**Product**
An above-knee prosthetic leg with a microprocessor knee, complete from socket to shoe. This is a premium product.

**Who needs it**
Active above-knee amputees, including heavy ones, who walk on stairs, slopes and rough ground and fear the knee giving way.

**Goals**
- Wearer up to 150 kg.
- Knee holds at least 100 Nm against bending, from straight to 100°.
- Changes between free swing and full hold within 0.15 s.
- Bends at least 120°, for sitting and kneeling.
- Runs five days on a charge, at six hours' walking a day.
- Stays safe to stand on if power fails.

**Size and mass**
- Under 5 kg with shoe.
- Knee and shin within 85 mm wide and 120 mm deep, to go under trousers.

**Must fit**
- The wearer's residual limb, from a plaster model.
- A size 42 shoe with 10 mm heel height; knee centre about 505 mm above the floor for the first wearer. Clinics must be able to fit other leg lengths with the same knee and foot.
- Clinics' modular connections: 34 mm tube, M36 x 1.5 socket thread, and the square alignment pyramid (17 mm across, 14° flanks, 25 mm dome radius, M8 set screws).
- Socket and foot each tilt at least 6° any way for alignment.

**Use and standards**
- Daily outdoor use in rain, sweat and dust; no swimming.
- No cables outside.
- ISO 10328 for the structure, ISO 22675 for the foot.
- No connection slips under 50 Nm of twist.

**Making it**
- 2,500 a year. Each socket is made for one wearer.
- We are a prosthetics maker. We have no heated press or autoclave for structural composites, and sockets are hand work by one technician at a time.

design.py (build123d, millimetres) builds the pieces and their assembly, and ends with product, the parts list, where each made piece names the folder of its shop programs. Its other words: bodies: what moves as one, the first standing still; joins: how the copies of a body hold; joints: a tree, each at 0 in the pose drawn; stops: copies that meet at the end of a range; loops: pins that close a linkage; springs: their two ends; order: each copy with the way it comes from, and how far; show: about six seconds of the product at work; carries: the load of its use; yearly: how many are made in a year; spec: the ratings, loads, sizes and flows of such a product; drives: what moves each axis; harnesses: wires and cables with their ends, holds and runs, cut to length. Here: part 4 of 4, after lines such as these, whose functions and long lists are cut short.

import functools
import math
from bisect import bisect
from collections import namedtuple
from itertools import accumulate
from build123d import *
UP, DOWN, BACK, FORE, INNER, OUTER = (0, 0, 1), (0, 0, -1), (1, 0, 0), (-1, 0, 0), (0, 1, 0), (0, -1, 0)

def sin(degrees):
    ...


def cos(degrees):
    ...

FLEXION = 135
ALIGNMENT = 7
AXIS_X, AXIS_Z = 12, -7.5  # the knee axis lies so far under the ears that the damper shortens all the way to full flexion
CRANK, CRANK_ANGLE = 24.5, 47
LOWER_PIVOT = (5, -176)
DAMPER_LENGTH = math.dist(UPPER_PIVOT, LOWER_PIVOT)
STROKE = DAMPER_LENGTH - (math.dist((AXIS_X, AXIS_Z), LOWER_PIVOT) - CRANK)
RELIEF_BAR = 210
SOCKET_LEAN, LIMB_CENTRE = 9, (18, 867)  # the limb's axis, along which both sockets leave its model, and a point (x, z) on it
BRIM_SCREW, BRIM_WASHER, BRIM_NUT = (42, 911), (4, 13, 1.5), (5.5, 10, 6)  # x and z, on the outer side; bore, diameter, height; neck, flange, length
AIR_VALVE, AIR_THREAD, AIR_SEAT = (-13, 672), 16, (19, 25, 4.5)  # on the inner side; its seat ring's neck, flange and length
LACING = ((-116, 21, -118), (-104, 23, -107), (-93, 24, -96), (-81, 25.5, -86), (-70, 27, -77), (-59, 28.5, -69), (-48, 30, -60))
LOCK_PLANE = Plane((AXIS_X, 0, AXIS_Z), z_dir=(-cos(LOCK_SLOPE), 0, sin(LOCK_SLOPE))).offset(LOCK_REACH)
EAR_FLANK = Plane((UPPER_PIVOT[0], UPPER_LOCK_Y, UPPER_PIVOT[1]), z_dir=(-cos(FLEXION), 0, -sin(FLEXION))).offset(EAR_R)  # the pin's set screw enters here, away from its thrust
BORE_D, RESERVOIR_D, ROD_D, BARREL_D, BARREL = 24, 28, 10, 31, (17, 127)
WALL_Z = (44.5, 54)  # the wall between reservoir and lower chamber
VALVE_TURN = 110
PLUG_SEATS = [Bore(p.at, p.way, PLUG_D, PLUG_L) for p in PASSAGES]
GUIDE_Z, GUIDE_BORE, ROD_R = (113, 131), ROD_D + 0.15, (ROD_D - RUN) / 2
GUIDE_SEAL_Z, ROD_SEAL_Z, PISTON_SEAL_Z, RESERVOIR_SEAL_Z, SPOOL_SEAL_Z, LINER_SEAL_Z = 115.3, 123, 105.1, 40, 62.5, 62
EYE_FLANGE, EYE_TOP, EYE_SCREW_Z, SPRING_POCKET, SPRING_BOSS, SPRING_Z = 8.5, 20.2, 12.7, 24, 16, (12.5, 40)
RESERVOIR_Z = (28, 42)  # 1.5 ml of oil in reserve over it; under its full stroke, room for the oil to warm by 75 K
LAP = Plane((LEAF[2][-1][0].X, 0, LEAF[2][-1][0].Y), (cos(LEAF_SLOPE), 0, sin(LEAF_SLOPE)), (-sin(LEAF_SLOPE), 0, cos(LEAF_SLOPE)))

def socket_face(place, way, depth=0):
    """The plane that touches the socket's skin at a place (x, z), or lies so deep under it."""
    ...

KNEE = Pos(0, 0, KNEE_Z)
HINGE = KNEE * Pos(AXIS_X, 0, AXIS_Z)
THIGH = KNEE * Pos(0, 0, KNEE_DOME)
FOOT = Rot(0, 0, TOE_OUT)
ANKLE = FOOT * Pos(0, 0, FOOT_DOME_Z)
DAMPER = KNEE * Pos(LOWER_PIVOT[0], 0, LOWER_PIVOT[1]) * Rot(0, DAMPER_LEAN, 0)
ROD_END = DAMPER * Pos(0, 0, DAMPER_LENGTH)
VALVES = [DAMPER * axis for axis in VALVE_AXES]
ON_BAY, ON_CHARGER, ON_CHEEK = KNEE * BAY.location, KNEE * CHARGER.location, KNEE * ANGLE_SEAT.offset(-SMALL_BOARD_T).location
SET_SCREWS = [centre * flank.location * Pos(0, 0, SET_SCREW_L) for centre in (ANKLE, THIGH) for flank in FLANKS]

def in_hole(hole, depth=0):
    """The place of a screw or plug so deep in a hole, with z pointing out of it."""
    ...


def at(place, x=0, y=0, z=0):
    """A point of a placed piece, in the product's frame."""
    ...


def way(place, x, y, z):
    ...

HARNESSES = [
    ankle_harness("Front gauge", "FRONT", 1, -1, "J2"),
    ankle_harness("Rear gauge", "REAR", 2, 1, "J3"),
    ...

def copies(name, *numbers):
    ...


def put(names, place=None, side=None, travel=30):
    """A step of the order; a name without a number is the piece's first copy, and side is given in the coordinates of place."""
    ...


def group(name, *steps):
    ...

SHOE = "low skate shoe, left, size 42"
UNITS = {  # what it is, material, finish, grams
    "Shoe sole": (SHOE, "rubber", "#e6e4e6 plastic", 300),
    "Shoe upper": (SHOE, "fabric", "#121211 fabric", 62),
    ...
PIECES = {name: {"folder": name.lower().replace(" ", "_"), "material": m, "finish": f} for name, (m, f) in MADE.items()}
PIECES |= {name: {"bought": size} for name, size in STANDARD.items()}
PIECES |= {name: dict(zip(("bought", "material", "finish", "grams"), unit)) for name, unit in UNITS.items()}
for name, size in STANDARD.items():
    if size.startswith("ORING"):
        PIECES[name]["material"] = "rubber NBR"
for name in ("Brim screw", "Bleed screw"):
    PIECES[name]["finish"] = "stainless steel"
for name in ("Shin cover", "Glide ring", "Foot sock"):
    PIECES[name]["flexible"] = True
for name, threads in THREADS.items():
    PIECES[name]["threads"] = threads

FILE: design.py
JOINS = [
    # Threads with removable thread locker
    *[(c, "Piston rod-1", "glue") for c in ("Piston-1", "Rod eye-1")],
    *[(c, "Knee head-1", "glue") for c in ("Shaft screw-1", "Pin screw-2")],
    ("Pin screw-1", "Frame-1", "glue"),
    *[(c, "Foot adapter-1", "glue") for c in copies("Adapter bolt")],
    *[(c, "Motor plate-1", "glue") for c in copies("Valve motor")],
    # Bonded. Cell and side covers sit on adhesive tape, and peel off for service
    ("Heel wedge-1", "Heel leaf-1", "glue"),
    *[(c, "Sensor body-1", "glue") for c in (*copies("Ankle gauge"), "Tube board-1", "Sensor sleeve-1", "Tube-1")],
    ("Magnet holder-1", "Knee shaft-1", "glue"),
    ("Angle magnet-1", "Magnet holder-1", "glue"),
    ("Knee moment gauge-1", "Lower eye-1", "glue"),
    ("Battery-1", "Tray-1", "glue"),
    *[(c, "Rear cover-1", "glue") for c in ("Charging coil-1", "Charger magnet-1")],
    *[(c, "Frame-1", "glue") for c in ("Outer side cover-1", "Inner side cover-1")],
    ("Bay gasket-1", "Tray-1", "glue"),
    # Laminated: the resin wets the carbon through, and bonds it to the anchor
    *[("Outer socket-1", c, "overmould") for c in ("Socket braid-1", "Socket anchor-1")],
    *[(c, "Socket braid-1", "glue") for c in ("Socket anchor-1", "Anchor resin-1")],
    # Pressed, sprung and clamped
    *[(c, "Frame-1", "press") for c in copies("Needle bearing")],
    *[(c, "Motor plate-1", "press") for c in copies("Homing pin")],
    ("Pivot bush-1", "Lower eye-1", "press"),
    ("Pivot bush-2", "Rod eye-1", "press"),
    ("Gland ring-1", "Rod guide-1", "press"),
    ("Wiper-1", "Rod guide-1", "snap"),
    *[(c, "Cylinder-1", "press") for c in copies("Valve liner")],
    ("Cable seal-1", "Tray-1", "press"),
    # These slide in and are then spread by their pins
    *[(c, "Cylinder-1", "press") for c in (*copies("Check valve", 1, 2, 3), "Relief valve-1", "Riser plug-1", *copies("Expander plug", *range(1, len(PLUG_SEATS) + 1)))],
    ("Shin cover-1", "Frame-1", "snap"),
    ("Tube-1", "Frame-1", "clamp"),
    ("Socket anchor-1", "Lock ring-1", "clamp"),
]

SHOE_COPIES = [f"{name}-1" for name, unit in UNITS.items() if unit[0] == SHOE] + copies("Shoe eyelet", *range(2, 2 * len(LACING) + 1))
BODIES = {
    "shank": ["Frame-1", "Tube-1", "Sensor body-1"],
    "foot": [
        "Foot pyramid-1", "Pyramid dowel-1", "Foot bolt-1",
        "Foot adapter-1", "Backplate-1", *copies("Adapter bolt"), "Forefoot leaf-1", "Heel leaf-1", "Heel wedge-1", *copies("Leaf bolt"),
        "Heel plate-1", "Nut plate-1", *copies("Leaf nut"),
        "Foot sock-1", "Foot shell-1", *SHOE_COPIES,
    ],
    "knee head": [
        "Knee head-1", "Knee shaft-1", "Shaft screw-1", "Magnet holder-1", "Angle magnet-1", "Knee pyramid-1", "Pyramid dowel-2", *copies("Knee bolt"), *copies("Rear knee bolt"),
        "Upper pin-1", "Pin screw-2",
    ],
    "socket": [
        "Socket receiver-1", "Lock ring-1", "Pinch screw-1", "Socket anchor-1", "Anchor resin-1", "Socket braid-1", "Outer socket-1", "Inner socket-1", "Brim screw-1", "Brim nut-1",
        "Brim washer-1", "Air valve-1", "Air seal-1", "Seat ring-1",
    ],
    "damper": [
        "Cylinder-1", "Lower eye-1", *copies("Eye screw"), "Knee moment gauge-1", "Pivot bush-1", "Reservoir spring-1", "Rod guide-1", "Gland ring-1", "Guide seal-1", "Rod seal-1", "Wiper-1",
        "Bleed ball-1", "Bleed screw-1", *copies("Check valve", 1, 2, 3), "Relief valve-1", *copies("Expander plug", *range(1, len(PLUG_SEATS) + 1)), "Riser plug-1", "Fill valve-1", *copies("Valve liner"), *copies("Liner seal"),
        "Motor plate-1", *copies("Plate screw"), *copies("Valve motor"), *copies("Spool washer"), "Valve cover-1", *copies("Valve cover screw"), *copies("Homing pin"),
    ],
    "rod": ["Piston-1", "Glide ring-1", "Piston seal-1", "Piston rod-1", "Rod eye-1", "Pivot bush-2"],
    "reservoir piston": ["Reservoir piston-1", "Reservoir seal-1"],
    "flexion spool": ["Valve spool-1", "Spool seal-1", "Valve motor shaft-1"],
    "extension spool": ["Valve spool-2", "Spool seal-2", "Valve motor shaft-2"],
    **{f"set screw {k}": [f"Alignment screw-{k}"] for k in range(1, 9)},
}

BACKED_OFF = 1440  # four turns of each set screw free a pyramid
OIL_RATIO = (ROD_D / RESERVOIR_D) ** 2  # travel of the reservoir piston for each millimetre of the rod's


def joint(name, kind, on, moves, place, axis, span, **more):
    return {"name": name, "type": kind, "on": on, "moves": moves, "at": at(place), "axis": way(place, *axis), "range": list(span), **more}


def pyramid_joints(name, on, moves, place, receiver, numbers, pyramid, **more):
    """An alignment joint and its set screws. Once these are backed off, the receiver only rests on the dome."""
    # A fitter backs off one screw and tightens the one opposite; the square pyramid then tilts but never turns
    # The screws come right out if turned further, and get thread locker once the leg is aligned
    screws = [joint(f"set screw {k}", "screw", receiver, f"set screw {k}", SET_SCREWS[k - 1], UP, (0, BACKED_OFF), pitch=1.25) for k in numbers]
    more |= {"after": {s["name"]: BACKED_OFF for s in screws}, "holds_by": [f"Alignment screw-{numbers[0]}", pyramid], "lifts_off": True}
    return [joint(name, "ball", on, moves, place, UP, (-ALIGNMENT, ALIGNMENT), **more), *screws]


JOINTS = [
    *pyramid_joints("foot alignment", "shank", "foot", ANKLE, "shank", (1, 2, 3, 4), "Foot pyramid-1", lifted=True),
    joint("knee", "hinge", "shank", "knee head", HINGE, INNER, (0, FLEXION), holds_by="load"),  # the wearer moves it and the damper's oil holds it
    *pyramid_joints("socket alignment", "knee head", "socket", THIGH, "socket", (5, 6, 7, 8), "Knee pyramid-1"),
    joint("damper pivot", "hinge", "shank", "damper", DAMPER, INNER, (-5, 4)),
    joint("piston", "slide", "damper", "rod", DAMPER * Pos(0, 0, GUIDE_Z[0]), UP, (-STROKE - 0.1, 0)),
    joint("reservoir", "slide", "damper", "reservoir piston", DAMPER * Pos(0, 0, RESERVOIR_SEAL_Z), UP,
          (EYE_TOP - RESERVOIR_Z[0], WALL_Z[0] - RESERVOIR_Z[1]), holds_by="load"),
    joint("flexion valve", "hinge", "damper", "flexion spool", VALVES[0] * Pos(0, 0, SPOOL_SEAL_Z), UP, (0, VALVE_TURN)),
    joint("extension valve", "hinge", "damper", "extension spool", VALVES[1] * Pos(0, 0, SPOOL_SEAL_Z), UP, (0, VALVE_TURN)),
]

ORDER = [
    group("foot",
          put(["Forefoot leaf", "Heel leaf"]),
          put("Heel wedge", FOOT, OUTER, 50),
          put("Heel plate", FOOT * LAP.location, DOWN),
          put(copies("Leaf bolt"), FOOT * LAP.location, DOWN, 40),
          put("Nut plate", FOOT * LAP.location, UP),
          put(copies("Leaf nut"), FOOT * LAP.location, UP),
          group("adapter", put("Foot adapter"), put("Pyramid dowel-1", FOOT, UP), put("Foot pyramid", FOOT, UP), put("Foot bolt", FOOT, DOWN, 50)),
          put("@adapter", FOOT, FORE),
          put("Backplate", FOOT, BACK),
          put(copies("Adapter bolt"), FOOT, BACK, 40),
          put("Foot sock") | {"in_place": "opened"},  # sock and shell are stretched over the leaves, toe first
          put("Foot shell") | {"in_place": "opened"}),
    put("@foot"),
    # The shoe is one bought piece, pulled on and laced
    put(SHOE_COPIES) | {"in_place": "tied"},
    group("sensor tube",
          put("Sensor body"),
          put("Ankle gauge-1", FOOT, FORE),
          put("Ankle gauge-2", FOOT, BACK),
          put("Tube board", FOOT, UP),
          put("Sensor sleeve", FOOT, UP, 60),
          put("Sleeve seal", FOOT, UP, 60),
          put("Tube", FOOT, UP, 50)),
    put("@sensor tube", FOOT, UP),
    *[put(f"Alignment screw-{k}", SET_SCREWS[k - 1], UP, 20) for k in (1, 2, 3, 4)],
    group("damper",
          put("Cylinder"),
          put([*copies("Check valve"), "Relief valve"], DAMPER, UP, 90),
          put("Check valve-3", DAMPER, DOWN, 45),
          *[group(f"liner {k}", put(f"Valve liner-{k}"), put(f"Liner seal-{k}", DAMPER, DOWN)) for k in (1, 2)],
          *[put(f"@liner {k}", DAMPER, UP, 90) for k in (1, 2)],
          put("Riser plug", DAMPER, DOWN),
          *[put(f"Expander plug-{k}", DAMPER * in_hole(seat), UP, 10) for k, seat in enumerate(PLUG_SEATS, 1)],
          group("reservoir", put("Reservoir piston"), put("Reservoir seal", DAMPER, UP, 10)),
          put("@reservoir", DAMPER, DOWN),
          put("Reservoir spring", DAMPER, DOWN),
          group("lower eye", put("Lower eye"), put("Pivot bush-1", DAMPER, OUTER), put("Knee moment gauge", DAMPER, DOWN)),
          put("@lower eye", DAMPER, DOWN),
          put(copies("Eye screw"), DAMPER, DOWN),
          group("guide", put("Rod guide"), put("Rod seal", DAMPER, DOWN, 15), put("Gland ring", DAMPER, DOWN, 15),
                put("Wiper", DAMPER, UP, 10), put("Guide seal", DAMPER, DOWN, 10)),
          group("rod eye", put("Rod eye"), put("Pivot bush-2", DAMPER, OUTER)),
          group("rod",
                put("Piston"),
                put("Piston seal", DAMPER, UP, 20),
                put("Glide ring", DAMPER, DOWN, 10),
                put("Piston rod", DAMPER, UP),
                put("@guide", DAMPER, UP, 80),
                put("@rod eye", DAMPER, UP, 15)),
          put("@rod", DAMPER, UP, 40),
          group("flexion spool", put("Valve spool-1"), put("Spool seal-1", DAMPER, DOWN)),
          group("extension spool", put("Valve spool-2"), put("Spool seal-2", DAMPER, DOWN)),
          put("@flexion spool", DAMPER, UP, 90),
          put("@extension spool", DAMPER, UP, 90),
          put(copies("Spool washer"), DAMPER, UP, 70),
          group("motor plate", put("Motor plate"), put(copies("Homing pin"), DAMPER, UP, 10)),
          put("@motor plate", DAMPER, UP, 70),
          put(copies("Plate screw"), DAMPER, UP, 70),
          *[put([f"Valve motor-{k}", f"Valve motor shaft-{k}"], DAMPER, UP, 70) for k in (1, 2)],
          # Oil is pumped in at the fill valve until it leaves the bleed port clear; with the port shut, 1.5 ml more set the reserve
          put("Fill valve", DAMPER, DOWN),
          put("Bleed ball", DAMPER, UP),
          put("Bleed screw", DAMPER, UP),
          put("Valve cover", DAMPER, BACK),
          put(copies("Valve cover screw"), DAMPER, BACK)),
    group("knee",
          put("Frame"),
          put("Needle bearing-1", KNEE, OUTER),
          put("Needle bearing-2", KNEE, INNER),
          put("Bearing seal-1", KNEE, INNER, 10),
          put("Bearing seal-2", KNEE, OUTER, 10),
          put("Extension bumper", KNEE, UP, 40),
          put(copies("Bumper screw"), KNEE, UP, 40),
          put("Flexion stop") | {"path": [[16, 0, 0], [70, 0, -25]]},
          put(copies("Stop screw"), KNEE, BACK, 70),
          group("charger seat", put("Rear cover"), put(["Charging coil", "Charger magnet"], ON_CHARGER, DOWN)),
          put("@charger seat", ON_CHARGER, UP),
          put(copies("Rear cover screw"), ON_CHARGER, UP),
          put("@damper") | {"path": [way(DAMPER, 0, 0, 22), [100, 0, 120]]},
          put("Lower pin", KNEE, OUTER, 70),
          put("Pin screw-1", KNEE, FORE),
          group("head", put("Knee head"), put("Pyramid dowel-2", KNEE, UP), put("Knee pyramid", KNEE, UP), put(copies("Knee bolt") + copies("Rear knee bolt"), KNEE, DOWN, 50)),
          put("@head", KNEE, UP, 50),
          put(copies("Thrust washer"), KNEE, BACK, 70),
          group("shaft", put("Knee shaft"), put("Magnet holder", KNEE, INNER), put("Angle magnet", KNEE, INNER)),
          put("@shaft", KNEE, OUTER, 80),
          put("Shaft screw", LOCK_PLANE.location, UP, 50),
          put("Upper pin", KNEE, OUTER, 60),
          put("Pin screw-2", EAR_FLANK.location, UP),
          put("Angle board", KNEE, INNER),
          put(copies("Angle board screw"), KNEE, INNER),
          put("Tray", ON_BAY, UP, 40),
          put(copies("Tray screw"), ON_BAY, UP),
          put("Bay gasket") | {"in_place": "wound"},
          put("Main board", ON_BAY, UP),
          put(copies("Board screw", 1, 2, 3, 4), ON_BAY, UP),
          put("Cable seal", ON_BAY, OUTER, 6),
          put(copies("Grommet"), ON_BAY, UP, 10),
          put("Tube plug", KNEE, DOWN, 60),
          put("Battery", ON_BAY, UP),
          put("Knee cap", KNEE, FORE, 50),
          put(copies("Cap screw"), KNEE, FORE),
          put("Outer side cover", KNEE, OUTER),
          put("Inner side cover", KNEE, INNER),
          put("Shin cover", KNEE, FORE, 90)),
    put("@knee", KNEE, UP, 60),  # its lead is plugged to the tube's under the clamp, and the spare loop goes down into the tube
    put(copies("Clamp screw"), KNEE, INNER, 40),
    group("socket",
          put("Socket receiver"),
          put("Lock ring", KNEE, UP, 50),
          group("outer socket", put("Socket anchor"), put("Socket braid") | {"in_place": "tied"}, *[put(name) | {"in_place": "poured"} for name in ("Outer socket", "Anchor resin")]),
          put("@outer socket", KNEE, UP, 40),
          put("Pinch screw", KNEE, BACK),
          put("Inner socket", Rot(0, SOCKET_LEAN, 0), UP, 350),
          put("Brim nut", socket_face(BRIM_SCREW, OUTER).location, DOWN),
          *[put(name, socket_face(BRIM_SCREW, OUTER).location, UP) for name in ("Brim washer", "Brim screw")],
          put("Seat ring", socket_face(AIR_VALVE, INNER).location, DOWN),
          *[put(name, socket_face(AIR_VALVE, INNER).location, UP) for name in ("Air seal", "Air valve")]),
    put("@socket", KNEE, UP),
    *[put(f"Alignment screw-{k}", SET_SCREWS[k - 1], UP, 20) for k in (5, 6, 7, 8)],
]


def bend(knee, flexion_valve, extension_valve, seconds):
    """A move of the show."""
    length = math.dist((AXIS_X + CRANK * cos(CRANK_ANGLE - knee), AXIS_Z + CRANK * sin(CRANK_ANGLE - knee)), LOWER_PIVOT)
    move = {"knee": knee, "reservoir": (length - DAMPER_LENGTH) * OIL_RATIO, "flexion valve": flexion_valve, "extension valve": extension_valve}
    return {"move": move, "seconds": seconds}


WEARER = 1470  # newtons, 150 kg
product = {
    "name": "Above-knee prosthetic leg with microprocessor knee",
    "yearly": 2500,  # knees, tubes and feet in series; each pair of sockets is shaped to one wearer
    "pieces": PIECES,
    "bodies": BODIES,
    "joins": JOINS,
    "joints": JOINTS,
    "loops": [{"between": ["rod", "knee head"], "at": at(ROD_END), "axis": INNER}],
    "stops": [
        {"joint": "knee", "at": 0, "between": ["Knee head-1", "Extension bumper-1"]},
        {"joint": "knee", "at": FLEXION, "between": ["Knee head-1", "Flexion stop-1"]},
    ],
    "springs": [{"copy": "Reservoir spring-1", "from": ["damper", at(DAMPER, z=SPRING_Z[0])], "to": ["reservoir piston", at(DAMPER, z=SPRING_Z[1])]}],
    "drives": [
        {"joint": name, "by": [f"Valve motor-{k}", f"Valve motor shaft-{k}"], "rated": 0.03, "peak": 0.08, "speed": 1200}
        for k, name in enumerate(("flexion valve", "extension valve"), 1)
    ],
    "harnesses": HARNESSES,
    "order": ORDER,
    "show": [
        bend(17, 85, 30, 0.6), bend(4, 10, 40, 0.5), bend(65, 25, 0, 0.8), bend(0, 85, 45, 0.8),  # a stride: yield in stance, straighten, swing, straighten
        bend(90, 75, 0, 1.2), bend(FLEXION, 30, 10, 0.8), bend(90, 0, 0, 0.5), bend(0, 0, 50, 1),  # sitting, kneeling and rising
        bend(0, VALVE_TURN, 50, 0.4),  # standing, with flexion blocked
    ],
    "carries": [{"on": ["Socket braid-1", "Outer socket-1", "Anchor resin-1"], "newtons": WEARER}],  # the socket's laminate and its floor
    "spec": {
        "grams": 3800,
        "volts": 3.7,
        "run_hours": 120,  # six hours' walking a day at 50 mA, and 4 mA at rest
        "loads": [{"in": "Cylinder-1", "bar": RELIEF_BAR}, {"joint": "knee", "newton_metres": 232}],  # the relief pressure, and the knee moment at which it opens on the longest arm
        # Bending drives oil from the lower chamber to the reservoir, straightening from the upper chamber.
        "flows": [
            {"of": "oil", "bar": RELIEF_BAR, "in": at(DAMPER, -10, 0, z), "out": at(DAMPER, z=WALL_Z[0] - 1), "open": {valve: 0}, "shut": {valve: VALVE_TURN}, "bore": 2}
            for valve, z in (("flexion valve", 70), ("extension valve", 110))
        ],
    },
}
